**Kick-off: guided rodless air cylinder for parcel transfer**

The national post is renewing the transfer stations in its sorting centres and has put the drives out to tender. It needs a double-acting rodless air cylinder with a guided table that pushes parcel trays across a belt. We plan for 2,000 a year.

**Work**
- Stroke 655 mm. Theoretical thrust 309 N at 6.3 bar and 393 N at 8 bar (size 25).
- Payload 20 kg, lying level and centred on the table, its centre of mass up to 50 mm above it. It reaches the end of stroke at 0.6 m/s and must stop without outside dampers.
- Up to 2 m/s with tools of 1 kg.
- Two million double strokes between overhauls.
- Filtered air at 2 to 8 bar, -10 to 60 °C, paper dust all day.

**Room**
- At most 960 mm long, 75 mm wide and 72 mm high, without air fittings. At most 4.8 kg.

**What it meets**
- Both air lines arrive at the same end, G 1/8.
- Tray plates have four 1/4-20 UNC screws on 137.2 x 45.7 mm, which go 12.7 mm deep.
- The frame takes two M5 screws with 9 mm centring rings, 20 mm apart, under each end.
- Some stations will add M12 x 1 shock absorbers.
- Position switches are the drop-in kind for 4 mm C-slots, 2.8 mm wide. The post buys them separately, from any supplier.

**Money and means**
The tender goes to the lowest price that passes, so aim for a factory cost of 220 euros. We are a pneumatics shop that machines aluminium. No single new tool may cost over 15,000 euros, and one fitter builds each unit at a bench. The post's own fitters will service it with hand tools.

---

**What the stop asks of it**

Thrust fixes the piston area: 309 N / 0.63 MPa = 491 mm². The hard case is the stop. With about 0.45 kg of carriage, the energy is 0.5 x 20.45 x 0.6² = 3.7 J. The light tool at 2 m/s brings 0.5 x 1.45 x 2² = 2.9 J, so the heavy load governs. Full thrust at 8 bar adds 393 x 0.02 = 7.9 J over the cushion.

A rubber buffer 2.5 mm thick, even if crushed flat, would need 3.7 / 0.0025 = 1,480 N on average. I use an air cushion over the last 20 mm or so and keep a thin polyurethane bumper for the final touch. I estimate a peak of 750 N between piston and table, almost twice the thrust at 8 bar. It reverses at each end.

**Getting the force out of the tube**

A magnetic coupling through a closed tube would be tight against dust, but it would have to hold that 750 N or drop the load. A slotted barrel with a solid neck through the slot passes it on directly, at the price of two bands to seal the slot.

**An oblong bore under a low table**

A round 25 mm bore is 7.4 mm taller than the 31.7 x 17.6 mm oblong I choose. With the same walls and table it would put the top at 72.4 mm, over the limit. The oblong gives 14.1 x 17.6 + π/4 x 17.6² = 491 mm², and the table top stands at 65 mm.

The barrel is extruded 6063-T6, 814 mm long. A web across the slot holds the bore true until it is slit open, and anodising gives the bore its running surface. The profile also brings the switch grooves, the T-grooves and a 5 mm air passage to the far end, which saves an outside pipe. Two hollow chambers of about 260 mm² take out 260 x 814 x 2.7e-6 = 0.57 kg. Left solid, the unit would weigh 4.9 kg, over the limit.

**One rail, beside the slot**

A rail on each side of the slot would make the body 2 x 40.5 = 81 mm wide, and a second guide works against the price. One bought size 12 ball rail, 25 mm behind the slot, carries two runners 105 mm apart. The payload acts 65 mm above the drive key, so the peak loads each runner with 750 x 65 / 105 = 464 N, besides about 100 N of weight. Runners 200 mm apart would nearly halve that, but would lengthen the unit to 965 mm. The load also sits 13.5 mm to one side of the rail, which adds 200 x 0.0135 = 2.7 N m of roll.

Thirty-three M3 screws hold the rail to one tapped steel bar in a groove, so the barrel needs no tapped holes for it.

**Pushing the table without fighting the rail**

Bolting piston to table would force bore and rail to be exactly parallel. Instead a steel key under the table drops into a notch in the shuttle, the upper part of the piston. It is free upward and sideways, with 0.1 mm of play along the stroke. It bears on two 4 mm walls over 2.8 mm of height: 750 / (2 x 4 x 2.8) = 33 MPa.

The piston and shuttle are one extrusion of 6061-T6, because the 4 mm neck sees every stop. At the keyholes, where 30.8 mm of neck length is left, bending is 750 x 16.9 / (4 x 30.8² / 6) = 20 MPa. The rounded roots of the key notch are worse: I estimate 120 to 150 MPa.

Thrust acts 30 mm below the key. If the piston alone took the tilt at 8 bar, its two acetal supports, 107 mm apart, would carry 393 x 30 / 107 = 110 N each. In a hard stop the end of the shuttle also rises against the table; I have yet to work out that contact.

**Two bands that part and close**

The inner band is polyurethane with a steel strip inside. Its body is 7.9 mm wide over a 5 mm slot, so pressure seats it on shoulders. Barbed ribs hold it up when the air is off. The outer band keeps paper dust out. It is 0.15 mm hardened 420 stainless, held by magnet strips, so the steel has to be magnetic.

Acetal wedges part the bands around the neck. At a radius of 60 mm the outer band bends to 200,000 x 0.15 / 120 = 250 MPa; the inner strip, 0.1 mm at 50 mm, sees about 190 MPa. Sprung end wipers and side wipers close the shuttle against dust.

**Air from one end, cushions at both**

The upper front port of the left cover feeds the left chamber. The lower one feeds the barrel's passage and so the right chamber. The narrowest drilling on these two ways is 4 mm, so at 2 m/s the air runs at 2 x 491 / 12.6 = 78 m/s there.

At each end an acetal tube enters a floating seal in the piston. The trapped air then leaves past a brass needle with 4.6 turns of adjustment. On reversal the seal lifts and lets supply air round it.

**Covers, table and small parts at 2,000 a year**

Die-cast covers with side cores would break the tool limit and still need machining. Both covers are slices of one extruded profile, milled, each with an ear for the M12 x 1 absorber. Each takes three M5 screws, with two dowels for location. Threads and 9 mm seats for the frame are underneath.

The table is extruded too. Its front part is 12.7 mm thick, exactly the depth that the tray screws reach. Most small acetal and polyurethane parts are moulded, in one shape for both ends, which halves the number of moulds. Rail, screws, magnets, O-rings, circlips and dowels are bought. There are no cables.

**Building and opening it**

Nut bar, magnet strips, rail and runners go on first. The piston is built on the bench, threaded with the inner band and pushed into the greased barrel. Side wipers and covers follow. One stroke by hand seats the band before its clamps are tightened; the outer band, end wipers and table come next, and the screw plugs, port caps and label last. For service, eight M3 screws free the table and give access to the end wipers. Piston seals also need the band clamps and one cover off.

**Check against the brief**

- Stroke 655 mm: met.
- Thrust: met, 309 N and 393 N before friction.
- Size: met, 870 mm long, 67.5 mm wide over the screw plugs, 65 mm high (limits 960, 75 and 72).
- Mass: met, 4.33 kg of the 4.8 allowed.
- 20 kg at 0.6 m/s: to be tested. I estimate that the cushion takes 7 J with its needle shut. With 8 bar behind it the stop asks 3.7 + 7.9 = 11.6 J, so unless the 7 J is net of thrust, the cushion must be longer. The guide's rating must be confirmed with its supplier.
- 2 m/s with 1 kg: to be tested; the longer air way is estimated to pass only just enough; if it falls short, its 4 mm drilling and 5 mm passage must grow.
- Two million double strokes: to be tested. The key notch has no sure fatigue margin: its 120 to 150 MPa reverses, and 6061-T6 bears only about 130 MPa for two million cycles and 97 MPa for 500 million. Its roots need a larger radius or thicker walls.
- 2 to 8 bar: to be tested. The barrel's front wall is estimated at about 70 MPa at 8 bar; its fatigue life must be worked out.
- -10 to 60 °C and dust: to be tested.
- Ports, tray threads, frame threads and absorbers: met.
- Switches: they fit the grooves; whether each supplier's kind responds to the piston's magnets is to be tested.
- Service with hand tools: met; wipers, bands and piston seals come free by undoing screws.
- 220 euros and the tool limit: not costed; quotes are needed before release. The single rail, the sawn profiles and the shared end parts serve them.

Weak spots:
- The front tray threads run through, 0.5 mm above the shuttle, so a longer screw will jam it. The post must be asked for its longest screw; the front part may have to be thicker.
- The supports would overheat if full thrust and 2 m/s lasted together; here they meet only for a moment. The heat over a working cycle is still to be calculated.
- About 1 mm of wall is left between a cover screw and the band tunnel. It carries no pressure.
- Each band end hangs on one clamp screw. Its grip against the band's pull needs a sum.

design.py (build123d, millimetres) builds the pieces and their assembly, and ends with product, the parts list, where each made piece names the folder of its shop programs. Its other words: bodies: what moves as one, the first standing still; joins: how the copies of a body hold; joints: a tree, each at 0 in the pose drawn; holds_by: the pair that keeps a setting, or hand, or load; flexible: thin and springy; stops: copies that meet at the end of a range; springs: their two ends; order: each copy with the way it comes from, and how far; show: about six seconds of the product at work; bends: pressed aside as the other moves; in_place: wound, tied or threaded where it sits; carries: the load of its use; yearly: how many are made in a year; spec: the ratings, loads, sizes and flows of such a product; drives: what moves each axis; tools: tool points with their payload. Part 1 of 2:

FILE: design.py
"""Slotted rodless air cylinder with an oval piston and one ball rail: 25 bore, 655 stroke.

x runs along the barrel, y = 0 is the slot, z = 0 the mounting face. Most pieces keep the y and z of the whole.
"""
import math
from typing import NamedTuple

from build123d import *


# ---- the axis
STROKE = 655
DEAD_LENGTH = 215
COVER_T = 28
END_X = (STROKE + DEAD_LENGTH) / 2
BARREL_X = END_X - COVER_T
TABLE_AT = -125
LEAD_IN = 0.3
DRAFT = 0.6
DRILL_POINT = 140

# ---- threads: major diameter, pitch
M3, M5, M6 = (3, 0.5), (5, 0.8), (6, 1)
G_1_8 = (9.728, 0.907)  # ISO 228 G 1/8
UNC_1_4 = (6.35, 1.27)  # 1/4-20 UNC
NEEDLE_THREAD = (6, 0.5)
ABSORBER_THREAD = (12, 1)  # M12 x 1 shock absorber

# ---- barrel
FRONT_Y, REAR_Y, BARREL_H, BARREL_SLOPE = -21, 40.5, 38, 8
BORE_W, BORE_H, BORE_Z = 31.7, 17.6, 20  # oblong of 491 mm2
BORE_R, BORE_FLAT, BORE_TOP = BORE_H / 2, BORE_W - BORE_H, BORE_Z + BORE_H / 2
BORE_LEAD = 0.9  # lead-in for the seals
SLOT_W = 5
SEAT_W, SEAT_MOUTH, SEAT_FLANK = 8.4, 11.2, 20  # the inner band's seat; its two flanks run out into the bore without a rounding
LEDGE_H, LEDGE_DEPTH, LEDGE_ROOM = 1, 0.5, 0.6  # a groove in each wall of the slot, over the seat, catches the band's barbs
RECESS_W = 14
STRIP_W, STRIP_T, STRIP_PLAY = 3, 1.5, 0.15  # magnet strips
STRIP_Y = RECESS_W / 2 - STRIP_PLAY - STRIP_W / 2
SWITCH_D, SWITCH_MOUTH = 4.2, 3  # 4 mm C-slot for drop-in cylinder switches, 2.8 wide, which go in through its mouth
SWITCH_GROOVES = [((-17.2, 31), 135), ((-11, 2.8), -90)]  # centre, way of the mouth
CABLE_GROOVE, CABLE_D = (-17, 28.4), 3
T_REAR_Z, T_BOTTOM_Y = 26.6, REAR_Y - 13.5  # T-grooves for size 6 nuts
PASSAGE_Y, PASSAGE_Z, PASSAGE_D = 22, BORE_Z, 5  # carries air to the far end
COVER_SCREWS = [(-11.5, 33), (11.5, 33), (4, 5.5)]
DOWELS, DOWEL_D, DOWEL_L = [(-14.5, 8.5), (36.3, 4.2)], 4, 10  # centre and clock each cover

# ---- size 12 miniature ball guide with two short runners (MGN12C)
RAIL_Y, RAIL_Z, RAIL_W, RAIL_H, RAIL_L = 25, 36, 12, 8, 813
RAIL_PITCH, RAIL_HOLES, RAIL_SINK = 25, 33, 4.5
RAIL_XS = [(k - RAIL_HOLES // 2) * RAIL_PITCH for k in range(RAIL_HOLES)]
RUNNER_X, RUNNER_W, RUNNER_H, RUNNER_BODY, RUNNER_CAP = 52.5, 27, 10, 21.7, 6.5
RUNNER_TOP = RAIL_Z + 13
RUNNER_HOLES, RUNNER_THREAD = [(x, y) for x in (-7.5, 7.5) for y in (-10, 10)], 3.5
NUT_BAR_W, NUT_BAR_T, NUT_BAR_TOP, SCREW_SLOT_W = 8, 3, 34, 3.6

# ---- bands. Both are straight when free, and are made and drawn so; the carriage bends them aside into elastic waves that travel with it
WAVE_X = 24  # the waves run level to here, each side of the piston's middle
INNER_WAVE = (-6.8, 18, 50)  # rise, slope, radius: down through the piston's channel
OUTER_WAVE = (4.2, 10, 60)  # up through the shuttle's trough
INNER_W, INNER_T, INNER_BODY = SEAT_MOUTH, 2, SEAT_W - 0.5  # over the lips, to the back, over the shoulders
LIP_PRELOAD = 0.15  # the feathered lips stand up by this when free, and lie flush with the bore when seated
RIB_Y, RIB_T, RIB_H = SLOT_W / 2 - 0.2, 0.5, 1.8  # two springy ribs on the back keep the band up without pressure
RIB_CATCH, RIB_PRELOAD = 0.3, 0.05  # their barbs reach over the ledges, and draw the band home
BACKING_W, BACKING_T, BACKING_H = 6, 0.1, 1.5  # stainless strip inside the band, wider than the slot; 190 MPa in the wave
BAND_BOW = 0.3  # the band's middle rises by this at 8 bar
BAND_BACK = BORE_TOP + INNER_T
OUTER_W, OUTER_T = 13, 0.15
RECESS_Z = BARREL_H - OUTER_T

# ---- covers; sizes in U are measured inward from the end face
COVER_FRONT, COVER_H = -22, 44
EAR_Y, EAR_Z, EAR_W, EAR_TOP, EAR_T, EAR_LEDGE = 26, 55.5, 17, 64, 23.5, 47.1
COVER_GROOVE_OUT = 2.3  # the switch groove's mouth runs on through the covers, this much shallower
PORT, LOW_PORT, REAR_PORT = (20, 21.5), (8, 9.3), (9, 10.1)  # u, z
PORT_FACE, PORT_THREAD = (14.5, 0.5), 8.5
REAR_PORT_FACE, REAR_PORT_DEPTH = (PORT_FACE[0], 2.5), 12.5
AIR_HOLE_D, CROSS_HOLE, LINK_END = 4, (8.5, 11.3), (21.5, 18.5)  # u, z of the lower port's cross hole, and where a rear port's link meets the main air way
FOOT_PITCH, FOOT_Z = 19, 17.3
MOUNT_U, MOUNT_Y, MOUNT_PITCH = 18, REAR_Y - 26.5, 20
CENTRING_SEAT = (9, 1.6)  # 9 H8 for centring rings
COVER_SINK = 5.5
SPIGOT_L, SPIGOT_PLAY, SPIGOT_LEAD = 6, 0.15, 0.5
SPIGOT_U = COVER_T + SPIGOT_L
CORD, GLAND_W, GLAND_DEPTH = 2, 2.7, 1.5  # the spigot's O-ring, squeezed by a quarter
PASSAGE_CORD, PASSAGE_GLAND = 1.5, (9.2, 1.2)  # the passage's O-ring, squeezed by a fifth
GLAND_U = COVER_T + SPIGOT_L / 2
CLAMP_U, CLAMP_W, CLAMP_R, CLAMP_PLAY = 15, 16, 3, 0.4
CLAMP_SCREW_U, SET_SCREW_U = 23, 18.5
BAND_X = END_X - CLAMP_U - 0.5
TUNNEL_W, TUNNEL_H = 16, 5  # takes the inner band's end
PRESSER_T, PRESSER_H, PRESSER_HEEL = 3, 2.5, (7, 6.2)  # inner band clamp: thickness, height of its toe, length and height of its heel
TEETH, TOOTH_PITCH, TOOTH_H, PRESSER_NOTCH, SET_SCREW_L = 4, 1.5, 0.4, (2.5, 0.4), 4
RISER_U, BALL_D, BALL_Z = 7, 5, 4  # a pressed ball shuts the riser's drilling

# ---- cushions
TUBE_D, TUBE_BORE, TUBE_L, TUBE_SEAT, TUBE_PLAY = 8, 4.5, 36, 10, 0.05
TUBE_GLAND_Z, TUBE_GLAND_D, TUBE_NOSE = 7.5, 6.5, (6.5, 1.5)
BARB_D, BARB_L, TUBE_SLIT = 8.7, 1.8, (1.5, 5.5)  # four barbed fingers at the tube's heel
BARB_GROOVE = (9, 2)  # diameter, width
SMALL_GLAND_W = 1.5
BUMPER_T, BUMPER_GROOVE = 2.5, (7, 2.65)
PEG_Y, PEG_D, PEG_L = 10, 2.4, 2  # two pegs keep the bumper's notch over the bleed
NEEDLE_U, NEEDLE_Y, NEEDLE_SEAT_Z, NEEDLE_BORE = 9.5, 2, 24.2, 5
NEEDLE_TOP, NEEDLE_L, NEEDLE_HEAD = 40, 17, 6.5
NEEDLE_MOUTH_Z, NEEDLE_MOUTH_D, NEEDLE_MOUTH_ANGLE = 31.6, 5.35, 30  # where the O-ring is led from the thread into its bore
NEEDLE_STEPS = [(1.5, 0), (3, 3), (3, 4), (4.3, 4), (4.9, 4.3), (4.9, NEEDLE_L - NEEDLE_HEAD)]  # diameter, height over the tip
NEEDLE_GLAND_Z, NEEDLE_GLAND_D = 6, 3.5
NEEDLE_SLOT = (0.6, 1.2)  # for an ISO 2380 blade 0.5 x 3, which turns freely inside washer and circlip
BLEED_Y, BLEED_Z = 4, 25.4
CLIP_BORE, CLIP_GROOVE, CLIP_T = 8, (8.4, 0.9), 0.8  # DIN 472 8 x 0.8
WASHER_Z, WASHER_T = 41.5, 0.5
CLIP_Z = WASHER_Z + WASHER_T + 0.1

# ---- piston and shuttle; sizes in X are measured from the piston's middle
SHUTTLE_X, SHUTTLE_W, SHUTTLE_TOP = 70, 22, 51.8
TROUGH_W, TROUGH_Z, SHUTTLE_Z = 14, 41.3, BARREL_H + 0.8  # the outer band's way
REBATE = [(10, 40.3), (9, 39.9), (9, 42.6), (SHUTTLE_W / 2, 41.6)]  # dovetail for the side wipers
PISTON_X, PISTON_PLAY = 46, 0.7
NECK_X, NECK_W, WINDOW_R = 22, 4, 4
ROOF_Z, NECK_R = BORE_TOP - PISTON_PLAY, 1.5  # the neck blends into the piston's roof and the shuttle's floor
CHANNEL_W, CHANNEL_TOP, CHANNEL_R = 12, 26.1, 2  # the inner band's way
KEYHOLE_X, KEYHOLE_Z, KEYHOLE_D, KEYHOLE_THROAT, KEYHOLE_PLAY = 18.5, 33, 6.2, 4, 0.2  # holds a band wedge
WEDGE_W, WEDGE_X, WEDGE_PADS = 3, 44, SLOT_W - 0.5
WEDGE_PAD_XS, WEDGE_PAD_L = (27, 39), 3
PIN_X, PIN_D, PIN_L, SUPPORT_PIN_HOLE = 37, 3, 28, 3.3
MAGNET_Y, MAGNET_D, MAGNET_T, MAGNET_SEAT = 10.6, 6, 6, (6.2, 6.2)  # all poled the same way; 3 mT or more in both switch grooves
SUPPORT_X, SUPPORT_PLAY, TONGUE_X, CAVITY_X, CAVITY_D = 61, 0.15, 33, 46, 9.2
RAMP_RELIEF = 0.8  # under the wedge, so that the two never pinch the band
CREST_W, CREST_Z = SLOT_W - 0.4, BORE_TOP + SUPPORT_PLAY  # presses the band home even when the support lies on the bore's floor
SUPPORT_POCKET = [(6, 0.8), (14.3, 0.8), (12.4, 4.8), (8.7, 7)]
POCKET_CORNERS = {1: [(7.4, 7), (7.4, 5), (6, 4)], -1: [(6, 7)]}  # the upper pockets keep clear of the ramp
GREASE_GROOVE = (4, 2.2)
FORK_W, FORK_GAP = CHANNEL_W - 0.3, 6.4  # the support's tongue
NOSE_X, NOSE_INSET = 66.5, 3
FACE_X = DEAD_LENGTH / 2 - SPIGOT_U - BUMPER_T
RETAINER_SCREW_Y, RETAINER_SCREW_L, RETAINER_SINK, PILOT_L = 9.8, 9.5, 2.2, 8
CUSHION_SEAL_D, CUSHION_SEAL_T, CUSHION_LIP = 12.2, 2.4, (7.6, 2.1)  # the lip's bore and height
CUSHION_POCKET = (CUSHION_SEAL_D + 0.4, CUSHION_SEAL_T + 0.8)  # the seal floats in it
BYPASS_D, BYPASS_R = 4, 5.6  # four flutes lead air round the lifted seal
LIP_X, LIP_SQUEEZE, HEEL_INSET, RETAINER_INSET = 4.8, 0.6, 0.3, 1  # piston seal, squeezed by a fifth
WIPER_X, WIPER_TOP = 73.5, SHUTTLE_TOP
WIPER_FOOT_X, WIPER_FOOT_TOP, WIPER_SOCKET = 60, 40.5, (4.6, 5.6, 2)
WIPER_PIN_X, WIPER_PIN_D = 66, 4
WIPER_PIN_Z, WIPER_PIN_L = 47, 16
SPRING_WIRE, SPRING_D, SPRING_COILS, SPRING_FREE = 0.5, 4, 6, 10  # presses an end wiper down with 7 N
SPRING_FITTED = WIPER_PIN_Z - WIPER_FOOT_TOP
SIDE_WIPER_X = SHUTTLE_X - 0.3

# ---- table
TABLE_L, TABLE_FRONT, TABLE_TOP, TABLE_LIP = 147, -17.5, 65, 47.5
RUNNER_SEAT = (RAIL_Y - RUNNER_W / 2 + 0.3, RAIL_Y + RUNNER_W / 2 + 0.4)  # from y to y
TABLE_ROWS = [RAIL_Y - 30, RAIL_Y - 10, RAIL_Y + 10]
INCH_PATTERN, INCH_DEPTH = (137.2, 45.7), 12.7
TABLE_T = INCH_DEPTH  # the front part holds the inch threads' whole depth, so that their screws stay clear of the shuttle and the end wipers
TABLE_UNDER = TABLE_TOP - TABLE_T
SIDE_INSETS, SIDE_Z = (12.5, 27), 59
TABLE_SINK, TABLE_EDGE = 7, 0.6
POCKET_X, POCKET, POCKET_TOP = 26.5, (28, 52, 6.5), 62
KEY_L, KEY_W, KEY_T, KEY_TOP, KEY_PLAY = 20, 22, 6, 54.5, 0.1  # drive key
KEY_SCREWS, KEY_POCKET = [(-5.5, 3), (5.5, 3)], (KEY_L + KEY_PLAY, 29, 3)
KEY_RELIEF_D = 5.5  # under the front centring thread, so that a screw can use its whole depth
NOTCH_R, NOTCH_LEAD = 1.5, 0.5  # the notch's roots are rounded below the key
NOTCH_Z = KEY_TOP - KEY_T - NOTCH_R

# ---- small things on the outside
PLUG_RING_T = 1
CAP_TAB_ANGLE = 10
LABEL, LABEL_AT = (48, 15, 0.1), (378, 17.5)
LABEL_R = 1.5

UP, DOWN, BACK, FORTH = (0, 0, 1), (0, 0, -1), (0, 1, 0), (0, -1, 0)
SIDES = (-1, 1)
ON_BASE = (Align.CENTER, Align.CENTER, Align.MIN)
HANGING = (Align.CENTER, Align.CENTER, Align.MAX)


# ================================================================ features
class Holes(NamedTuple):
    """Like holes in one face. All depths are measured from the mouth."""
    name: str
    mouths: list
    way: tuple
    d: float
    depth: float
    thread: tuple = ()  # major diameter, pitch, depth
    seat: tuple = ()  # counterbore: diameter, depth
    flat: bool = False
    reamed: bool = False
    through: bool = False
    chamfered: bool = True  # if tapped or reamed


def drill(*groups):
    """Cuts these holes into the part that is being built."""
    for h in groups:
        mouth, start = h.thread[0] if h.thread else h.d, h.seat[1] if h.seat else 0
        lead, end = LEAD_IN if h.chamfered and (h.thread or h.reamed) else 0, h.depth + (0.5 if h.through else 0)
        steps = [(0, 0), (h.seat[0], 0), h.seat] if h.seat else [(0, 0)]
        steps += [(mouth + 2 * lead, start), (mouth, start + lead)] if lead else [(mouth, start)]
        steps += [(mouth, h.thread[2]), (h.d, h.thread[2]), (h.d, end)] if h.thread and h.thread[2] < h.depth else [(mouth, end)]
        with BuildPart() as tool:
            turned(steps + [(0, end if h.flat or h.through else end + h.d / 2 / tan(DRILL_POINT / 2))])
        with Locations(*[Plane(at, z_dir=h.way) for at in h.mouths]):
            add(tool.part, mode=Mode.SUBTRACT)


def tan(degrees):
    return math.tan(math.radians(degrees))


def outline(corners, radius=0):
    """A polygon; a corner's third number is its own radius."""
    with BuildSketch() as sketch:
        points = [c[:2] for c in corners]
        area = sum(a[0] * b[1] - a[1] * b[0] for a, b in zip(points, points[1:] + points[:1]))
        Polygon(*(points if area > 0 else points[::-1]), align=None)
        for c in corners:
            if r := c[2] if len(c) > 2 else radius:
                fillet(sketch.vertices().sort_by_distance((c[0], c[1], 0))[0], r)
    return sketch.sketch


def both_halves(half):
    return half + [(-c[0], *c[1:]) for c in reversed(half)]


def oval(x, inset):
    """The bore's outline, smaller by inset all round, across the axis at x."""
    with BuildSketch(Plane.YZ.offset(x)) as sketch:
        with Locations((0, BORE_Z)):
            SlotOverall(BORE_W - 2 * inset, BORE_H - 2 * inset)
    return sketch.sketch


def oval_ring(section):
    """A section, drawn as (x, radius), led round the bore's outline."""
    with BuildPart() as ring:
        for s in SIDES:
            centre = (0, s * BORE_FLAT / 2, BORE_Z)
            start = Plane(centre, x_dir=(1, 0, 0), z_dir=(0, s, 0)) * section
            revolve(start, Axis(centre, (1, 0, 0)), 180)
            extrude(start, BORE_FLAT, dir=(0, -s, 0))
    return ring.part


def turned(steps):
    """Revolves a profile of (diameter, z) about z."""
    revolve(Plane.XZ * outline([(d / 2, z) for d, z in steps]), Axis.Z)


def hex_socket(z, across, depth):
    with BuildSketch(Plane.XY.offset(z)) as sketch:
        RegularPolygon(across / 2, 6, major_radius=False)
    extrude(sketch.sketch, -depth, mode=Mode.SUBTRACT)


def wave_corners(wave, off):
    """Where a band's slope begins and ends, as (x, radius), in the layer that lies off above its steel."""
    rise, slope, radius = wave
    out = math.copysign(1, rise) * off
    begin = WAVE_X + (radius + out) * tan(slope / 2)
    return (begin, radius + out), (begin + abs(rise) / tan(slope), radius - out)


# ================================================================ barrel and bands
def flank_z(y):
    """The height of the seat's flank, on which a lip of the inner band lies."""
    return BORE_TOP + (SEAT_MOUTH / 2 - y) * tan(SEAT_FLANK)


def barrel_section():
    t_groove = outline(both_halves([(3.1, -1), (3.1, 1.8), (5.3, 1.8, 0.4), (5.3, 3.8, 0.5), (3.3, 5.8, 0.5)]))
    shoulder = RAIL_Y - RAIL_W / 2
    bar_y, bar_z, lip = NUT_BAR_W / 2 + 0.3, NUT_BAR_TOP - NUT_BAR_T - 0.4, SCREW_SLOT_W / 2
    body = outline([(FRONT_Y + 0.5, 0), (REAR_Y, 0, 1), (REAR_Y, RAIL_Z, 1.5), (shoulder, RAIL_Z, 0), (shoulder, RAIL_Z + 1, 0),
                    (shoulder - 3, RAIL_Z + 1), (shoulder - 4, BARREL_H), (FRONT_Y + BARREL_SLOPE, BARREL_H, 3),
                    (FRONT_Y, BARREL_H - BARREL_SLOPE, 2), (FRONT_Y, 8.5, 2), (FRONT_Y + 2, 4), (FRONT_Y + 2, 2.2), (FRONT_Y + 0.5, 2.2)], 0.5)
    rib = STRIP_Y - STRIP_W / 2 - STRIP_PLAY
    wall, ledge = SLOT_W / 2, BAND_BACK + LEDGE_H
    seat = [(SEAT_MOUTH / 2, BORE_TOP), (SEAT_W / 2, flank_z(SEAT_W / 2), 0.4), (SEAT_W / 2, BAND_BACK, 0.2), (wall, BAND_BACK, 0.3)]
    catch = [(wall, ledge, 0.3), (wall + LEDGE_DEPTH, ledge + LEDGE_DEPTH, 0.3), (wall + LEDGE_DEPTH, ledge + LEDGE_DEPTH + LEDGE_ROOM, 0.3), (wall, ledge + 2 * LEDGE_DEPTH + LEDGE_ROOM)]
    slot = outline(both_halves([(SEAT_MOUTH / 2, BORE_Z), *seat, *catch, (wall, RECESS_Z, 0.4), (rib, RECESS_Z), (rib, RECESS_Z - STRIP_T, 0.2),
                                (RECESS_W / 2, RECESS_Z - STRIP_T, 0.2), (RECESS_W / 2, BARREL_H + 1)]))
    bar_groove = outline(both_halves([(lip, bar_z - 2, 0.5), (lip, bar_z), (bar_y, bar_z, 0.4), (bar_y, NUT_BAR_TOP, 0.2),
                                      (lip, NUT_BAR_TOP), (lip, BARREL_H)]))
    chambers = [outline([(21.5, 8.5), (38, 8.5), (38, 18.5), (32.2, 18.5), (32.2, 26), (27.3, 26), (27.3, 14.6), (21.5, 14.6)], 1.5),
                outline([(9.5, 2.5), (19, 2.5), (19, 13.5), (17, 13.5), (9.5, 8)], 1.2)]
    with BuildSketch() as section:
        add(body)
        with Locations((0, BORE_Z)):
            SlotOverall(BORE_W, BORE_H, mode=Mode.SUBTRACT)
        add([slot, *chambers], mode=Mode.SUBTRACT)
        with Locations((RAIL_Y, 0)):
            add(bar_groove, mode=Mode.SUBTRACT)
        with Locations(Location((T_BOTTOM_Y, 0)), Location((REAR_Y, T_REAR_Z), 90)):
            add(t_groove, mode=Mode.SUBTRACT)
        with Locations(*[Location(at, way) for at, way in SWITCH_GROOVES]):
            Circle(SWITCH_D / 2, mode=Mode.SUBTRACT)
            Rectangle(SWITCH_D, SWITCH_MOUTH, align=(Align.MIN, Align.CENTER), mode=Mode.SUBTRACT)
        with Locations(CABLE_GROOVE):
            Circle(CABLE_D / 2, mode=Mode.SUBTRACT)
        with Locations((PASSAGE_Y, PASSAGE_Z)):
            Circle(PASSAGE_D / 2, mode=Mode.SUBTRACT)
        with Locations(*COVER_SCREWS):
            Circle((M5[0] - M5[1]) / 2, mode=Mode.SUBTRACT)
    return section.sketch


def barrel_holes(end):
    """The holes in the left (-1) or right (+1) end."""
    x, way = end * BARREL_X, (-end, 0, 0)
    return [Holes("cover screws", [(x, y, z) for y, z in COVER_SCREWS], way, 4.2, 18, (*M5, 15), through=True),
            Holes("dowels", [(x, y, z) for y, z in DOWELS], way, DOWEL_D + 0.03, DOWEL_L / 2 + 2, reamed=True)]


def make_barrel():
    with BuildPart() as barrel:
        extrude(Plane.YZ * barrel_section(), BARREL_X, both=True)
        for s in SIDES:
            loft([oval(s * BARREL_X, -BORE_LEAD), oval(s * (BARREL_X - 2 * BORE_LEAD), BORE_LEAD)], ruled=True, mode=Mode.SUBTRACT)
            drill(*barrel_holes(s))
    return barrel.part


NUT_BAR_HOLES = Holes("rail screws", [(x, 0, 0) for x in RAIL_XS], DOWN, 2.5, NUT_BAR_T, (*M3, NUT_BAR_T), through=True)


def make_nut_bar():
    with BuildPart() as bar:
        Box(RAIL_L, NUT_BAR_W, NUT_BAR_T, align=HANGING)
        drill(NUT_BAR_HOLES)
    return bar.part


def make_magnet_strip():
    with BuildPart() as strip:
        Box(2 * BARREL_X - 1, STRIP_W, STRIP_T, align=HANGING)
    return strip.part


def backing_section():
    with BuildSketch() as section:
        with Locations((0, BORE_TOP + BACKING_H)):
            Rectangle(BACKING_W, BACKING_T)
    return section.sketch


def inner_band_section():
    """Drawn free. The shoulders carry the pressure, the lips seal on the seat's flanks, and only the thin ribs flex on the way in and out."""
    side, top = INNER_BODY / 2, BAND_BACK + RIB_H
    barb_y, barb_z = SLOT_W / 2 + RIB_CATCH, BAND_BACK + LEDGE_H + RIB_CATCH - RIB_PRELOAD
    lip = [(side, BORE_TOP), (INNER_W / 2, BORE_TOP + LIP_PRELOAD), (side, flank_z(side))]
    rib = [(RIB_Y, BAND_BACK), (RIB_Y, barb_z - barb_y + RIB_Y), (barb_y, barb_z), (RIB_Y, top), (RIB_Y - RIB_T, top), (RIB_Y - RIB_T, BAND_BACK)]
    with BuildSketch() as section:
        add(outline(both_halves([*lip, (side, BAND_BACK), *rib])))
        add(backing_section(), mode=Mode.SUBTRACT)
    return section.sketch


def make_inner_band():
    with BuildPart() as band:
        extrude(Plane.YZ * inner_band_section(), BAND_X, both=True)
    return band.part


def make_band_backing():
    """The stainless strip round which the inner band is extruded. It keeps the band from stretching and from being blown through the slot."""
    with BuildPart() as backing:
        extrude(Plane.YZ * backing_section(), BAND_X, both=True)
    return backing.part


BAND_HOLES = Holes("clamp screws", [(s * (END_X - CLAMP_SCREW_U), 0, OUTER_T) for s in SIDES], DOWN, 4.5, OUTER_T, through=True)  # wide, to set the slack


def make_outer_band():
    with BuildPart() as band:
        Box(2 * BAND_X, OUTER_W, OUTER_T, align=ON_BASE)
        drill(BAND_HOLES)
    return band.part


# ================================================================ covers
def cover_section():
    body = outline([(COVER_FRONT, 0, 1.5), (REAR_Y, 0, 1.5), (REAR_Y, 38, 20), (EAR_Y + EAR_W / 2, EAR_TOP, 6), (EAR_Y - EAR_W / 2, EAR_TOP, 5),
                    (EAR_Y - EAR_W / 2, COVER_H, 3), (-11, COVER_H, 3), (-19, 36.5, 1.5), (COVER_FRONT, 29.5, 3)])
    with BuildSketch() as section:
        add(body)
        with Locations(Location(*SWITCH_GROOVES[0]) * Pos(COVER_GROOVE_OUT, 0)):  # the switch cable passes here
            Circle(SWITCH_MOUTH / 2, mode=Mode.SUBTRACT)
            Rectangle(SWITCH_D, SWITCH_MOUTH, align=(Align.MIN, Align.CENTER), mode=Mode.SUBTRACT)
    return section.sketch


def cover_holes(inward):
    """The holes of a cover by the face they are cut from. inward is +1 for the left cover, -1 for the right."""
    def at(u, y, z):
        return inward * u, y, z

    def port(places, y, way, face, depth, flat):
        return Holes("ports G1/8", [at(u, y, z) for u, z in places], way, 8.8, depth, (*G_1_8, face[1] + PORT_THREAD), face, flat=flat)

    left, into, out = inward > 0, (inward, 0, 0), (-inward, 0, 0)
    roof = RECESS_Z - BORE_TOP - TUNNEL_H
    needle, tap_hole = [at(NEEDLE_U, NEEDLE_Y, COVER_H)], WASHER_Z - NEEDLE_MOUTH_Z
    link_start = Vector(at(REAR_PORT[0], REAR_Y - REAR_PORT_FACE[1] - PORT_THREAD / 2, REAR_PORT[1]))
    link = Vector(at(LINK_END[0], 0, LINK_END[1])) - link_start
    holes = {
        "end": [Holes("cover screws", [at(0, y, z) for y, z in COVER_SCREWS], into, 5.5, COVER_T, seat=(9, COVER_SINK), through=True),
                Holes("foot threads", [at(0, s * FOOT_PITCH / 2, FOOT_Z) for s in SIDES], into, 4.2, 11.5, (*M5, 9)),
                Holes("absorber thread", [at(0, EAR_Y, EAR_Z)], into, 11, EAR_T, (*ABSORBER_THREAD, EAR_T), through=True)],
        # the air ways
        "inner": [Holes("tube seat", [at(SPIGOT_U, 0, BORE_Z)], out, TUBE_D, TUBE_SEAT, flat=True, reamed=True),
                  Holes("main air way", [at(SPIGOT_U, 0, BORE_Z)], out, 6, SPIGOT_U - NEEDLE_U + 1.5),
                  Holes("cushion bleed", [at(SPIGOT_U, BLEED_Y, BLEED_Z)], out, 2, SPIGOT_U - NEEDLE_U - 1),
                  Holes("bumper pegs", [at(SPIGOT_U, s * PEG_Y, BORE_Z) for s in SIDES], out, PEG_D + 0.1, PEG_L + 0.5),
                  Holes("passage", [at(COVER_T, PASSAGE_Y, PASSAGE_Z)], out, PASSAGE_D, COVER_T - (RISER_U if left else PORT[0]) + 2, seat=PASSAGE_GLAND),
                  Holes("dowels", [at(COVER_T, y, z) for y, z in DOWELS], out, DOWEL_D - 0.02, DOWEL_L / 2 + 1.5, reamed=True)],  # H7: 0.012 to 0.032 tight on the m6 dowels
        "top": [Holes("washer seat", needle, DOWN, CLIP_BORE, COVER_H - WASHER_Z, flat=True),
                Holes("needle thread", [at(NEEDLE_U, NEEDLE_Y, WASHER_Z)], DOWN, 5.5, tap_hole, (*NEEDLE_THREAD, tap_hole - 0.8)),
                Holes("needle bore", needle, DOWN, NEEDLE_BORE, COVER_H - NEEDLE_SEAT_Z, flat=True, reamed=True, chamfered=False),
                Holes("needle seat", needle, DOWN, 2.5, COVER_H - BORE_Z + 0.5),
                Holes("outer clamp thread", [at(CLAMP_SCREW_U, 0, RECESS_Z)], DOWN, 2.5, roof, (*M3, roof), through=True),
                Holes("inner clamp thread", [at(SET_SCREW_U, 0, RECESS_Z)], DOWN, 2.5, roof, (*M3, roof), through=True)],
        "front": [port([PORT, LOW_PORT] if left else [PORT], COVER_FRONT, BACK, PORT_FACE, 10.5, flat=True),
                  Holes("gallery", [at(PORT[0], COVER_FRONT, BORE_Z)], BACK, PASSAGE_D, (0 if left else PASSAGE_Y + 3) - COVER_FRONT)],
        "rear": [port([REAR_PORT], REAR_Y, FORTH, REAR_PORT_FACE, REAR_PORT_DEPTH, flat=False)],
        # each rear port feeds the chamber at its own end; the link is drilled through the port, square to the flank of its drill point
        "slanted": [Holes("link", [tuple(link_start)], tuple(link.normalized()), AIR_HOLE_D, link.length)],
        "bottom": [Holes("mounting threads", [at(MOUNT_U, y, 0) for y in (MOUNT_Y, MOUNT_Y - MOUNT_PITCH)], UP, 4.2, 10.5, (*M5, 8), CENTRING_SEAT)],
    }
    if left:  # the lower front port feeds the barrel's passage, which opens into the right cover's gallery
        holes["front"].append(Holes("low cross hole", [at(CROSS_HOLE[0], COVER_FRONT, CROSS_HOLE[1])], BACK, AIR_HOLE_D, PASSAGE_Y - 1 - COVER_FRONT))
        holes["bottom"].append(Holes("riser", [at(RISER_U, PASSAGE_Y, 0)], UP, BALL_D - 0.1, PASSAGE_Z + 1, reamed=True))
    return holes


def cover(inward):
    with BuildPart() as part:
        extrude(Plane.YZ * cover_section(), inward * COVER_T)
        # spigot with its lead-in and O-ring groove
        extrude(oval(inward * COVER_T, SPIGOT_PLAY), inward * SPIGOT_L)
        chamfer(part.faces().sort_by(Axis((0, 0, 0), (inward, 0, 0)))[-1].edges(), SPIGOT_LEAD)
        extrude(oval(inward * GLAND_U, -1) - oval(inward * GLAND_U, GLAND_DEPTH), GLAND_W / 2, both=True, mode=Mode.SUBTRACT)
        # the ear stands back to make room for the absorber's nut
        with BuildSketch(Plane.YZ.offset(inward * EAR_T)):
            with Locations((EAR_Y, EAR_LEDGE)):
                Rectangle(2 * EAR_W, EAR_TOP, align=(Align.CENTER, Align.MIN))
        extrude(amount=inward * COVER_T, mode=Mode.SUBTRACT)
        # tunnel for the inner band, pocket for the outer band
        with BuildSketch(Plane.YZ.offset(inward * CLAMP_U)):
            with Locations((0, BORE_TOP + TUNNEL_H / 2)):
                SlotOverall(TUNNEL_W, TUNNEL_H)
        extrude(amount=inward * COVER_T, mode=Mode.SUBTRACT)
        with BuildSketch(Plane.XY.offset(RECESS_Z)):
            with Locations((inward * COVER_T, 0)):
                RectangleRounded(2 * (COVER_T - CLAMP_U + CLAMP_PLAY), CLAMP_W + 2 * CLAMP_PLAY, CLAMP_R + CLAMP_PLAY)
        extrude(amount=COVER_H, mode=Mode.SUBTRACT)
        for holes in cover_holes(inward).values():
            drill(*holes)
        # groove for the tube's barbs
        with Locations(Plane((inward * (SPIGOT_U - TUBE_SEAT), 0, BORE_Z), z_dir=(inward, 0, 0))):
            Cylinder(BARB_GROOVE[0] / 2, BARB_GROOVE[1], align=ON_BASE, mode=Mode.SUBTRACT)
        # circlip groove, and the lead-in for the needle's O-ring
        with Locations((inward * NEEDLE_U, NEEDLE_Y, CLIP_Z)):
            Cylinder(CLIP_GROOVE[0] / 2, CLIP_GROOVE[1], align=ON_BASE, mode=Mode.SUBTRACT)
        with Locations((inward * NEEDLE_U, NEEDLE_Y, NEEDLE_MOUTH_Z)):
            Cone(NEEDLE_MOUTH_D / 2 - tan(NEEDLE_MOUTH_ANGLE), NEEDLE_MOUTH_D / 2, 1, align=HANGING, mode=Mode.SUBTRACT)
    return part.part


def make_left_cover():
    return cover(1)


def make_right_cover():
    return cover(-1)


CLAMP_OUTLINE = [(CLAMP_U, -CLAMP_W / 2, CLAMP_R), (COVER_T - CLAMP_PLAY, -CLAMP_W / 2, 0.5), (COVER_T - CLAMP_PLAY, CLAMP_W / 2, 0.5), (CLAMP_U, CLAMP_W / 2, CLAMP_R)]
SUNK_HOLE, SUNK_HEAD = 3.4, 6.72  # ISO 10642 M3


def make_outer_clamp():
    with BuildPart() as clamp:
        extrude(outline(CLAMP_OUTLINE), COVER_H - BARREL_H)
        with Locations((CLAMP_SCREW_U, 0, COVER_H - BARREL_H)):
            CounterSinkHole(SUNK_HOLE / 2, SUNK_HEAD / 2, counter_sink_angle=90)
    return clamp.part


def inner_clamp_corners():
    """Seen from the side, in u and the height over the band's back."""
    toe, (heel_l, heel_h), (notch_w, notch_depth) = CLAMP_U + 0.5, PRESSER_HEEL, PRESSER_NOTCH
    roof, first = TUNNEL_H - INNER_T - 0.05, SET_SCREW_U - (TEETH - 1) * TOOTH_PITCH / 2
    teeth = [(first + k * TOOTH_PITCH + s * TOOTH_H, -TOOTH_H * (s == 0)) for k in range(TEETH) for s in (-1, 0, 1)]
    notch = [(SET_SCREW_U + s * (notch_w / 2 + up), PRESSER_H - notch_depth + up) for s, up in ((1, notch_depth), (1, 0), (-1, 0), (-1, notch_depth))]
    heel = [(COVER_T + heel_l - 1, 0), (COVER_T + heel_l, 1), (COVER_T + heel_l, heel_h), (COVER_T, heel_h), (COVER_T, roof), (COVER_T - 1.5, roof), (COVER_T - 3.5, PRESSER_H)]
    return [(toe, 0.3), *teeth, *heel, *notch, (toe + 0.6, PRESSER_H), (toe, PRESSER_H - 0.6)]


def make_inner_clamp():
    """Drops into the barrel's open slot, between the band's ribs, and slides into the fitted cover until its heel stops.
    The set screw stands in its notch and sinks its teeth into the band; the heel backs the band over the spigot's O-ring."""
    with BuildPart() as clamp:
        extrude(outline(inner_clamp_corners()), PRESSER_T)
    return clamp.part


# ================================================================ cushions
TUBE_STEPS = [(TUBE_D - 0.7, 0), (BARB_D, 1.2), (BARB_D, BARB_L), (TUBE_D - TUBE_PLAY, BARB_L), (TUBE_D - TUBE_PLAY, TUBE_L - TUBE_NOSE[1]), (TUBE_NOSE[0], TUBE_L)]


def gland(z, d, width=SMALL_GLAND_W):
    """A groove with its middle at z, down to the diameter d."""
    with BuildSketch(Plane.XY.offset(z)) as sketch:
        Circle(d)
        Circle(d / 2, mode=Mode.SUBTRACT)
    extrude(sketch.sketch, width / 2, both=True, mode=Mode.SUBTRACT)


def make_cushion_tube():
    with BuildPart() as tube:
        turned([(TUBE_BORE, 0), *TUBE_STEPS, (TUBE_BORE, TUBE_L)])
        gland(TUBE_GLAND_Z, TUBE_GLAND_D)
        gland(TUBE_SEAT + BUMPER_GROOVE[1] / 2, *BUMPER_GROOVE)
        with PolarLocations(0, 2, angular_range=180):
            Box(2 * TUBE_D, *TUBE_SLIT, align=ON_BASE, mode=Mode.SUBTRACT)
    return tube.part


def make_bumper():
    with BuildPart() as bumper:
        extrude(oval(0, NOSE_INSET), BUMPER_T)
        with BuildSketch(Plane.YZ):
            with Locations((0, BORE_Z)):
                Circle(BUMPER_GROOVE[0] / 2)
                with GridLocations(2 * BLEED_Y, 2 * (BLEED_Z - BORE_Z), 2, 2):  # the bleed stays free whichever way it is fitted
                    Circle(1.5)
        extrude(amount=BUMPER_T, mode=Mode.SUBTRACT)
        with Locations((BUMPER_T, 0, BORE_Z)):  # air gets under the resting piston
            Box(1.2, BORE_W, 2, mode=Mode.SUBTRACT)
        with Locations(*[Plane((0, s * PEG_Y, BORE_Z), z_dir=(-1, 0, 0)) for s in SIDES]):
            Cone(PEG_D / 2, PEG_D / 2 - 0.15, PEG_L, align=ON_BASE)
    return bumper.part


NEEDLE_PROFILE = NEEDLE_STEPS + [(NEEDLE_THREAD[0], NEEDLE_L - NEEDLE_HEAD + 0.5), (NEEDLE_THREAD[0], NEEDLE_L)]


def make_cushion_needle():
    with BuildPart() as needle:
        turned([(0, 0), *NEEDLE_PROFILE, (0, NEEDLE_L)])
        gland(NEEDLE_GLAND_Z, NEEDLE_GLAND_D)
        with Locations((0, 0, NEEDLE_L)):
            Box(2 * NEEDLE_THREAD[0], *NEEDLE_SLOT, align=HANGING, mode=Mode.SUBTRACT)
    return needle.part


# ================================================================ piston
def piston_section():
    neck = [(CHANNEL_W / 2, BORE_Z, 0), (CHANNEL_W / 2, ROOF_Z, 0), (NECK_W / 2, ROOF_Z, NECK_R), (NECK_W / 2, SHUTTLE_Z, NECK_R)]
    shuttle = outline(both_halves([*neck, (REBATE[0][0], SHUTTLE_Z), *[(y, z, 0.2) for y, z in REBATE],
                                   (SHUTTLE_W / 2, SHUTTLE_TOP), (TROUGH_W / 2, SHUTTLE_TOP), (TROUGH_W / 2, TROUGH_Z)]), 0.5)
    channel = outline(both_halves([(CHANNEL_W / 2, 0), (CHANNEL_W / 2, CHANNEL_TOP, CHANNEL_R)]))
    with BuildSketch() as section:
        with Locations((0, BORE_Z)):
            SlotOverall(BORE_W - 2 * PISTON_PLAY, BORE_H - 2 * PISTON_PLAY)
            with GridLocations(2 * MAGNET_Y, 0, 2, 1):
                Circle(MAGNET_D / 2 - 0.3, mode=Mode.SUBTRACT)
        add(shuttle)
        add(channel, mode=Mode.SUBTRACT)
    return section.sketch


PISTON_W = BORE_W - 2 * PISTON_PLAY
PIN_HOLES = Holes("support pins", [(s * PIN_X, -PISTON_W / 2, BORE_Z) for s in SIDES], BACK, PIN_D - 0.02, PISTON_W, reamed=True, through=True)
MAGNET_HOLES = [Holes("magnet seats", [(s * PISTON_X, t * MAGNET_Y, BORE_Z) for t in SIDES], (-s, 0, 0), *MAGNET_SEAT, flat=True) for s in SIDES]


def keyhole(play):
    """The joint between the neck and a band wedge, seen from the side."""
    with BuildSketch() as sketch:
        with Locations((KEYHOLE_X, KEYHOLE_Z)):
            Circle((KEYHOLE_D - play) / 2)
            Rectangle(NECK_X + 1 - KEYHOLE_X, KEYHOLE_THROAT - play, align=(Align.MIN, Align.CENTER))
    return sketch.sketch


def make_piston():
    keyholes = [keyhole(0), mirror(keyhole(0), Plane.YZ)]
    with BuildPart() as piston:
        extrude(Plane.YZ * piston_section(), SHUTTLE_X, both=True)
        # the oval body is shorter than the shuttle
        with Locations(*[(s * (PISTON_X + SHUTTLE_X / 2), 0, SHUTTLE_Z - 1) for s in SIDES]):
            Box(SHUTTLE_X, BORE_W, SHUTTLE_Z, align=HANGING, mode=Mode.SUBTRACT)
        # windows at both ends of the neck, where the bands leave the slot
        for z, width in ((0, CHANNEL_W), (KEYHOLE_Z, TROUGH_W)):
            with BuildSketch(Plane.XY.offset(z)):
                with GridLocations(2 * NECK_X + SHUTTLE_X, 0, 2, 1):
                    RectangleRounded(SHUTTLE_X, width, WINDOW_R)
            extrude(amount=SHUTTLE_TOP, mode=Mode.SUBTRACT)
        flank = (KEY_L + KEY_PLAY) / 2
        notch = outline(both_halves([(flank, NOTCH_Z, NOTCH_R), (flank, SHUTTLE_TOP - NOTCH_LEAD), (flank + NOTCH_LEAD, SHUTTLE_TOP)]))
        extrude(Plane.XZ * notch, SHUTTLE_W, both=True, mode=Mode.SUBTRACT)
        with BuildSketch(Plane.XZ):
            add(keyholes)
        extrude(amount=NECK_W, both=True, mode=Mode.SUBTRACT)
        drill(PIN_HOLES, *MAGNET_HOLES)
    return piston.part


def make_piston_support(drilled=True):
    """Bearing ring, seal seat, cushion cavity, and a tongue whose ramp lays the inner band back."""
    fall, toe = tan(INNER_WAVE[1]), TONGUE_X - 1
    end, radius = wave_corners(INNER_WAVE, -BACKING_H)[1]
    knee = end + (CREST_Z - BORE_TOP) / fall
    ramp = outline([(NOSE_X, BARREL_H), (NOSE_X, CREST_Z), (knee, CREST_Z, radius), (WEDGE_X, CREST_Z - (knee - WEDGE_X) * fall),
                    (toe, CREST_Z - (knee - toe) * fall - RAMP_RELIEF), (toe, BARREL_H)])
    pockets = [outline([(s * y, t * z) for y, z in SUPPORT_POCKET + POCKET_CORNERS[t]], 0.6) for s in SIDES for t in SIDES]
    with BuildPart() as support:
        extrude(oval(SUPPORT_X, SUPPORT_PLAY), PISTON_X - SUPPORT_X, taper=DRAFT)
        with Locations((SUPPORT_X, 0, BORE_TOP)):
            Box(SUPPORT_X - PISTON_X, CREST_W, 1, align=(Align.MAX, Align.CENTER, Align.CENTER))
        extrude(oval(SUPPORT_X, NOSE_INSET), NOSE_X - SUPPORT_X, taper=DRAFT)
        with BuildSketch(Plane.YZ.offset(PISTON_X)):
            with Locations((0, BORE_Z + 1.2)):
                Rectangle(FORK_W, 14.4)
        extrude(amount=TONGUE_X - PISTON_X, taper=DRAFT)
        extrude(Plane.XZ * ramp, CHANNEL_W / 2, both=True, mode=Mode.SUBTRACT)
        # cored from behind; the rib between each pair of pockets backs a magnet
        with BuildSketch(Plane.YZ.offset(PISTON_X)):
            with Locations((0, BORE_Z)):
                add(pockets)
        extrude(amount=SUPPORT_X - PISTON_X - 1.8, taper=1, mode=Mode.SUBTRACT)
        with Locations(*[Plane((NOSE_X - PILOT_L - 1.5, s * RETAINER_SCREW_Y, BORE_Z), z_dir=(1, 0, 0)) for s in SIDES]):  # bosses keep the screws' holes blind
            Cone(2.2, 2.6, 3, align=ON_BASE)
        with BuildSketch(Plane.YZ.offset(PISTON_X)):  # grease groove in the sole
            with Locations((0, BORE_Z - BORE_R)):
                RectangleRounded(GREASE_GROOVE[0], 2 * GREASE_GROOVE[1], 1)
        extrude(amount=SUPPORT_X - PISTON_X - 2.5, taper=1, mode=Mode.SUBTRACT)
        with BuildSketch(Plane.YZ.offset(TONGUE_X)):  # the tongue is a fork
            with Locations((0, BORE_Z)):
                Rectangle(FORK_GAP, BORE_H)
        extrude(amount=CAVITY_X - TONGUE_X - 2, taper=1, mode=Mode.SUBTRACT)
        with BuildSketch(Plane.YZ.offset(NOSE_X)):
            with Locations((0, BORE_Z)):
                Circle(CAVITY_D / 2)
        extrude(amount=CAVITY_X - NOSE_X, taper=DRAFT, mode=Mode.SUBTRACT)
        with Locations(*[Plane((NOSE_X, s * RETAINER_SCREW_Y, BORE_Z), z_dir=(-1, 0, 0)) for s in SIDES]):  # pilot holes with their lead-ins
            Cone(0.88, 0.8, PILOT_L, align=ON_BASE, mode=Mode.SUBTRACT)
            Cylinder(1.15, 0.8, align=ON_BASE, mode=Mode.SUBTRACT)
        drill(Holes("coring", [(NOSE_X, s * 7.3, BORE_Z + t * 3.1) for s in SIDES for t in SIDES], (-1, 0, 0), 2.4, 5.2, flat=True))
        if drilled:
            with Locations(Plane((PIN_X, 0, BORE_Z), z_dir=BACK)):
                Hole(SUPPORT_PIN_HOLE / 2)
    return support.part


def make_seal_retainer():
    with BuildPart() as retainer:
        extrude(oval(NOSE_X, RETAINER_INSET), FACE_X - NOSE_X, taper=1)
        drill(Holes("cushion seal", [(NOSE_X, 0, BORE_Z)], (1, 0, 0), CAVITY_D, FACE_X - NOSE_X, seat=CUSHION_POCKET, through=True),
              Holes("screws", [(FACE_X, s * RETAINER_SCREW_Y, BORE_Z) for s in SIDES], (-1, 0, 0), 2.4, FACE_X - NOSE_X, seat=(4.6, RETAINER_SINK), through=True),
              Holes("coring", [(FACE_X, s * 8.6, BORE_Z + t * 5) for s in SIDES for t in SIDES], (-1, 0, 0), 2.4, 2.7, flat=True))
        with BuildSketch(Plane.YZ.offset(FACE_X)):
            with Locations((0, BORE_Z)):
                with PolarLocations(BYPASS_R, 4, 45):
                    Circle(BYPASS_D / 2)
        extrude(amount=NOSE_X - FACE_X, taper=DRAFT, mode=Mode.SUBTRACT)
    return retainer.part


def make_piston_seal():
    """A U-cup, drawn free, with a bulge that follows the band's bow and a stiffener under each of the band's lips."""
    seat, width, lip = BORE_R - NOSE_INSET - 0.15, NOSE_X - SUPPORT_X, BORE_R + LIP_SQUEEZE
    section = outline([(0, seat), (width, seat), (width, seat + 1.2), (2, seat + 1.3, 0.3), (2, BORE_R - 1.1, 0.3), (LIP_X, lip - 0.8), (LIP_X, lip), (0, BORE_R - HEEL_INSET)])
    with BuildPart() as seal:
        add(oval_ring(section))
        with BuildSketch(Plane.YZ):
            with BuildLine():
                base = BORE_TOP - HEEL_INSET
                ThreePointArc((-INNER_BODY / 2, base), (0, base + BAND_BOW), (INNER_BODY / 2, base))
                Polyline((INNER_BODY / 2, base), (0, base - BAND_BOW), (-INNER_BODY / 2, base))
            make_face()
        rise = Vector(LIP_X, 0, LIP_SQUEEZE + HEEL_INSET)
        extrude(amount=rise.length, dir=rise.normalized())
        with BuildSketch(Plane.YZ.offset(1)):
            with Locations(*[(s * (INNER_W / 2 - 0.3), BORE_TOP - 1.3) for s in SIDES]):
                Rectangle(2, 1.8)
        extrude(amount=3)
    return seal.part


def make_cushion_seal():
    """A floating check valve. The entering tube and the cushion pressure push its back onto the support's nose;
    air from the port pushes it off again, onto the retainer's four lugs, and flows round it through the flutes."""
    outer, (lip, lip_z) = CUSHION_SEAL_D, CUSHION_LIP
    with BuildPart() as seal:
        turned([(CAVITY_D - 0.6, 0), (outer, 0), (outer, CUSHION_SEAL_T), (outer - 1.5, CUSHION_SEAL_T), (outer - 1.6, 1), (lip + 1.7, 1),
                (lip + 1.3, lip_z), (lip + 0.3, lip_z), (lip, lip_z - 0.3)])
    return seal.part

def make_band_wedge():
    """Runs in the slot ahead of the neck, between the inner band's ribs, and parts the bands.
    It goes sideways into its keyhole, where the slot's walls keep it. It is drafted up and down from the tenon's middle,
    so that both flanks are free of flash; there the parting faces the groove in the slot's walls."""
    top, low, heel = RECESS_Z + OUTER_WAVE[0] - 0.1, BAND_BACK + INNER_WAVE[0] + 0.1, WAVE_X - 0.3
    root_low, root_top = ROOF_Z + 0.4, SHUTTLE_Z - 0.4

    def lean(z):
        return abs(z - KEYHOLE_Z) * tan(DRAFT)

    def half(wave, z, off, root):
        (begin, radius), fall = wave_corners(wave, off)[0], -math.copysign(tan(wave[1]), wave[0])
        nose = z + (WEDGE_X - begin) * fall
        return [(NECK_X, KEYHOLE_Z), (NECK_X + lean(root), root), (heel - lean(z), root, 0.5), (heel, z), (begin, z, radius), (WEDGE_X - lean(nose), nose, 3), (WEDGE_X, KEYHOLE_Z)]

    side = outline(half(OUTER_WAVE, top, 0, root_top) + half(INNER_WAVE, low, INNER_T - BACKING_H, root_low)[-2:0:-1])
    tenon = keyhole(KEYHOLE_PLAY)
    across = outline(both_halves([(WEDGE_W / 2 - lean(z), z) for z in (low - 1, KEYHOLE_Z, top + 1)]))
    with BuildPart() as wedge:
        with BuildSketch(Plane.XZ):
            add([side, tenon])
        extrude(amount=WEDGE_W, both=True)
        extrude(Plane.YZ * across, WEDGE_X + 1, both=True, mode=Mode.INTERSECT)
        for x in WEDGE_PAD_XS:  # pads bear on the slot's walls
            for z in (BAND_BACK + 0.3, KEYHOLE_Z, RECESS_Z - 0.3):
                with BuildSketch(Plane((x, 0, z))):
                    RectangleRounded(WEDGE_PAD_L - 2 * lean(z), WEDGE_PADS - 2 * lean(z), 0.5)
            loft(ruled=True)
    return wedge.part


def make_end_wiper():
    """Closes the shuttle's end. A spring in its socket presses it down: the foot lays the outer band back and the lip wipes it."""
    height = WIPER_TOP - BARREL_H
    foot = outline([(WIPER_FOOT_X, BARREL_H), (WIPER_X + 2, BARREL_H), (WIPER_X + 2, BARREL_H + 0.8), (WIPER_X - 0.5, WIPER_FOOT_TOP), (WIPER_FOOT_X, WIPER_FOOT_TOP, 1)])
    back, flank = WIPER_PIN_X - WIPER_SOCKET[0] / 2 - 2, WIPER_SOCKET[1] / 2 + 2
    half = [(WIPER_X, SHUTTLE_W / 2), (SHUTTLE_X, SHUTTLE_W / 2), (SHUTTLE_X, flank), (back, flank, 3)]
    plan = outline(half + [(x, -y, *r) for x, y, *r in reversed(half)], 0.6)
    with BuildPart() as wiper:
        extrude(Plane.XY.offset(BARREL_H) * plan, height, taper=DRAFT)
        extrude(Plane.XZ * foot, TROUGH_W / 2 - 0.2, both=True)
        with BuildSketch(Plane.XY.offset(WIPER_FOOT_TOP)):
            with Locations((WIPER_PIN_X, 0)):  # wider than the pin, so that the shuttle stays free sideways
                RectangleRounded(*WIPER_SOCKET)
            with Locations((SHUTTLE_X + 0.9, 0)):
                RectangleRounded(1.4, WIPER_SOCKET[1], 0.6)
        extrude(amount=height, taper=-DRAFT, mode=Mode.SUBTRACT)
    return wiper.part


def make_wiper_spring():
    with BuildPart() as spring:
        Cylinder(SPRING_D / 2, SPRING_FITTED, align=ON_BASE)
        Hole(SPRING_D / 2 - SPRING_WIRE)
    return spring.part


# a head that slides into the shuttle's dovetail, and a slanting lip, drawn free, 0.2 into the barrel's top
SIDE_WIPER = [(9.15, 42.35), (9.15, 40.15), (10.15, 40.55), (10.15, 39.4), (11.4, BARREL_H - 0.2), (12.1, BARREL_H - 0.2), (SHUTTLE_W / 2, 39.3), (SHUTTLE_W / 2, 41.45)]


def make_side_wiper():
    with BuildPart() as wiper:
        extrude(Plane.YZ * outline(SIDE_WIPER), SIDE_WIPER_X, both=True)
    return wiper.part


# ================================================================ table
def table_section():
    front, rear = RUNNER_SEAT
    return outline([(TABLE_FRONT, TABLE_UNDER), (front, TABLE_UNDER), (front, RUNNER_TOP, 0), (rear, RUNNER_TOP, 0), (rear, TABLE_LIP), (REAR_Y, TABLE_LIP),
                    (REAR_Y, TABLE_TOP - TABLE_EDGE, 0), (REAR_Y - TABLE_EDGE, TABLE_TOP, 0), (TABLE_FRONT + TABLE_EDGE, TABLE_TOP, 0), (TABLE_FRONT, TABLE_TOP - TABLE_EDGE, 0)], 0.5)


def table_holes():
    def tapped(name, places, d, thread, seat=()):
        """Through the thin front part, and through the thick part over the runners."""
        rows = {TABLE_T: [p for p in places if p[1] < SHUTTLE_W / 2], TABLE_TOP - RUNNER_TOP: [p for p in places if p[1] > SHUTTLE_W / 2]}
        return [Holes(name, [(x, y, TABLE_TOP) for x, y in row], DOWN, d, t, (*thread[:2], min(thread[2], t)), seat, through=True) for t, row in rows.items() if row]

    middle = (TABLE_FRONT + REAR_Y) / 2
    return {
        "top": [Holes("runner screws", [(s * RUNNER_X + x, RAIL_Y + y, TABLE_TOP) for s in SIDES for x, y in RUNNER_HOLES], DOWN, 3.4, TABLE_TOP - RUNNER_TOP, seat=(6.2, TABLE_SINK), through=True),
                *tapped("centring threads", [(0, y) for y in TABLE_ROWS], 4.2, (*M5, 12), CENTRING_SEAT),
                *tapped("load threads", [(s * RUNNER_X, y) for s in SIDES for y in TABLE_ROWS[:2]], 4.2, (*M5, 12)),
                *tapped("inch threads", [(s * INCH_PATTERN[0] / 2, middle + t * INCH_PATTERN[1] / 2) for s in SIDES for t in SIDES], 5.1, (*UNC_1_4, INCH_DEPTH)),
                Holes("wiper pins", [(s * WIPER_PIN_X, 0, TABLE_TOP) for s in SIDES], DOWN, WIPER_PIN_D - 0.02, TABLE_T, reamed=True, through=True)],
        "under": [Holes("key screws", [(x, y, KEY_TOP) for x, y in KEY_SCREWS], UP, 2.5, 8.5, (*M3, 7))],
        "front": [Holes("side threads", [(s * (TABLE_L / 2 - inset), TABLE_FRONT, SIDE_Z) for s in SIDES for inset in SIDE_INSETS], BACK, 5, 11.6, (*M6, 10))],
        "ends": [Holes("striker thread", [(s * TABLE_L / 2, EAR_Y, EAR_Z)], (-s, 0, 0), 5, 12, (*M6, 10)) for s in SIDES],
    }


def make_table():
    with BuildPart() as table:
        extrude(Plane.YZ * table_section(), TABLE_L / 2, both=True)
        with BuildSketch(Plane.XY.offset(POCKET_TOP)):
            with Locations(*[(s * POCKET_X, (TABLE_FRONT + REAR_Y) / 2) for s in SIDES]):
                RectangleRounded(*POCKET)
        extrude(amount=-POCKET_TOP, mode=Mode.SUBTRACT)
        with BuildSketch(Plane.XY.offset(KEY_TOP)):
            RectangleRounded(*KEY_POCKET)
        extrude(amount=-KEY_TOP, mode=Mode.SUBTRACT)
        for holes in table_holes().values():
            drill(*holes)
    return table.part


def make_drive_key():
    """Takes the shuttle's thrust to the table and leaves it free sideways and upward."""
    with BuildPart() as key:
        Box(KEY_L, KEY_W, KEY_T, align=ON_BASE)
        with Locations(*[Plane((x, y, 0), z_dir=DOWN) for x, y in KEY_SCREWS]):
            CounterSinkHole(SUNK_HOLE / 2, SUNK_HEAD / 2, counter_sink_angle=90)
        with Locations((0, TABLE_ROWS[0], 0)):
            Hole(KEY_RELIEF_D / 2)
    return key.part


def make_label():
    with BuildPart() as label:
        with BuildSketch():
            RectangleRounded(*LABEL[:2], LABEL_R)
        extrude(amount=LABEL[2])
    return label.part


# ================================================================ bought parts
def rail_section(play=0.0):
    y, top = RAIL_W / 2 + play, RAIL_H + play
    return outline(both_halves([(y - 0.3, 0), (y, 0.3), (y, 4.4), (y - 0.9, 5.2), (y - 0.9, 6), (y, 6.8), (y, top - 0.4), (y - 0.4, top)]))


def make_rail():
    with BuildPart() as rail:
        extrude(Plane.YZ * rail_section(), RAIL_L / 2, both=True)
        with Locations(*[(x, 0, RAIL_H) for x in RAIL_XS]):
            CounterBoreHole(1.75, 3, RAIL_SINK)
    return rail.part


def runner_section(inset):
    top = RUNNER_TOP - RAIL_Z
    return Plane.YZ * (outline(both_halves([(RUNNER_W / 2 - inset, top - RUNNER_H), (RUNNER_W / 2 - inset, top - inset)]), 0.5) - rail_section(0.03))


def return_tubes():
    with BuildSketch(Plane.YZ) as tubes:
        with Locations(*[(s * 10.5, 5.8) for s in SIDES]):
            Circle(1.7)
    return tubes.sketch


def make_runner():
    with BuildPart() as runner:
        extrude(runner_section(0), RUNNER_BODY / 2, both=True)
        extrude(return_tubes(), RUNNER_BODY / 2, both=True, mode=Mode.SUBTRACT)
        with Locations(*[(x, y, RUNNER_TOP - RAIL_Z) for x, y in RUNNER_HOLES]):
            Hole(M3[0] / 2, RUNNER_THREAD)
    return runner.part


def make_ball_return():
    """A runner's two end caps and the tubes between them."""
    with BuildPart() as returns:
        extrude(return_tubes(), RUNNER_BODY / 2, both=True)
        for s in SIDES:
            extrude(Pos(s * (RUNNER_BODY + RUNNER_CAP) / 2, 0, 0) * runner_section(0.3), RUNNER_CAP / 2, both=True)
    return returns.part


def shank(d, length):
    return [(0, -length), (0.8 * d, -length), (d, 0.1 * d - length)]


def make_cap_screw(d, length):
    """ISO 4762."""
    head, key = {3: (5.5, 2.5), 5: (8.5, 4)}[d]
    with BuildPart() as screw:
        turned(shank(d, length) + [(d, 0), (head, 0), (head, 0.9 * d), (0.9 * head, d), (0, d)])
        hex_socket(d, key, 0.55 * d)
    return screw.part


def make_sunk_screw(length):
    """ISO 10642 M3."""
    with BuildPart() as screw:
        turned(shank(3, length) + [(3, (3 - SUNK_HEAD) / 2), (SUNK_HEAD, 0), (0, 0)])
        hex_socket(0, 2, 1.3)
    return screw.part


def make_set_screw(length):
    """ISO 4026 M3."""
    with BuildPart() as screw:
        turned(shank(3, length) + [(3, 0), (0, 0)])
        hex_socket(0, 1.5, 2)
    return screw.part


def make_retainer_screw():
    with BuildPart() as screw:
        turned([(0, -RETAINER_SCREW_L), (0.4, -RETAINER_SCREW_L), (2.2, 1.8 - RETAINER_SCREW_L), (2.2, 0), (4.2, 0), (4.2, 1.1), (2.8, 1.8), (0, 1.8)])
        with Locations((0, 0, 1.8)):
            with PolarLocations(0, 2, angular_range=180):
                Box(2.2, 0.5, 1, align=HANGING, mode=Mode.SUBTRACT)
    return screw.part


def make_slug(d, length, edge):
    """A dowel pin or a disc magnet."""
    with BuildPart() as slug:
        Cylinder(d / 2, length, align=ON_BASE)
        chamfer(slug.edges().filter_by(GeomType.CIRCLE), edge)
    return slug.part


def make_needle_washer():
    """ISO 7092, size 4."""
    with BuildPart() as washer:
        turned([(4.3, 0), (CLIP_BORE - 0.1, 0), (CLIP_BORE - 0.1, WASHER_T), (4.3, WASHER_T)])
    return washer.part


def make_circlip():
    """DIN 472, as it lies in its groove."""
    with BuildPart() as clip:
        with BuildSketch():
            Circle(CLIP_GROOVE[0] / 2)
            with Locations((0.2, 0)):
                Circle(3.3, mode=Mode.SUBTRACT)
            Rectangle(CLIP_BORE, 3.6, align=(Align.MIN, Align.CENTER), mode=Mode.SUBTRACT)
            with PolarLocations(2.85, 2, -35, 140):
                Circle(1.1)
                Circle(0.5, mode=Mode.SUBTRACT)
        extrude(amount=CLIP_T)
    return clip.part


def make_ball():
    with BuildPart() as ball:
        Sphere(BALL_D / 2)
    return ball.part


def make_o_ring(bore, cord):
    with BuildPart() as ring:
        Torus((bore + cord) / 2, cord / 2)
    return ring.part


def make_spigot_ring():
    """An O-ring 23 x 2, as it lies in the oval groove, pressing on its floor and on the bore alike."""
    with BuildSketch() as cord:
        with Locations((0, BORE_R - GLAND_DEPTH / 2)):
            Circle(CORD / 2)
    return oval_ring(cord.sketch)
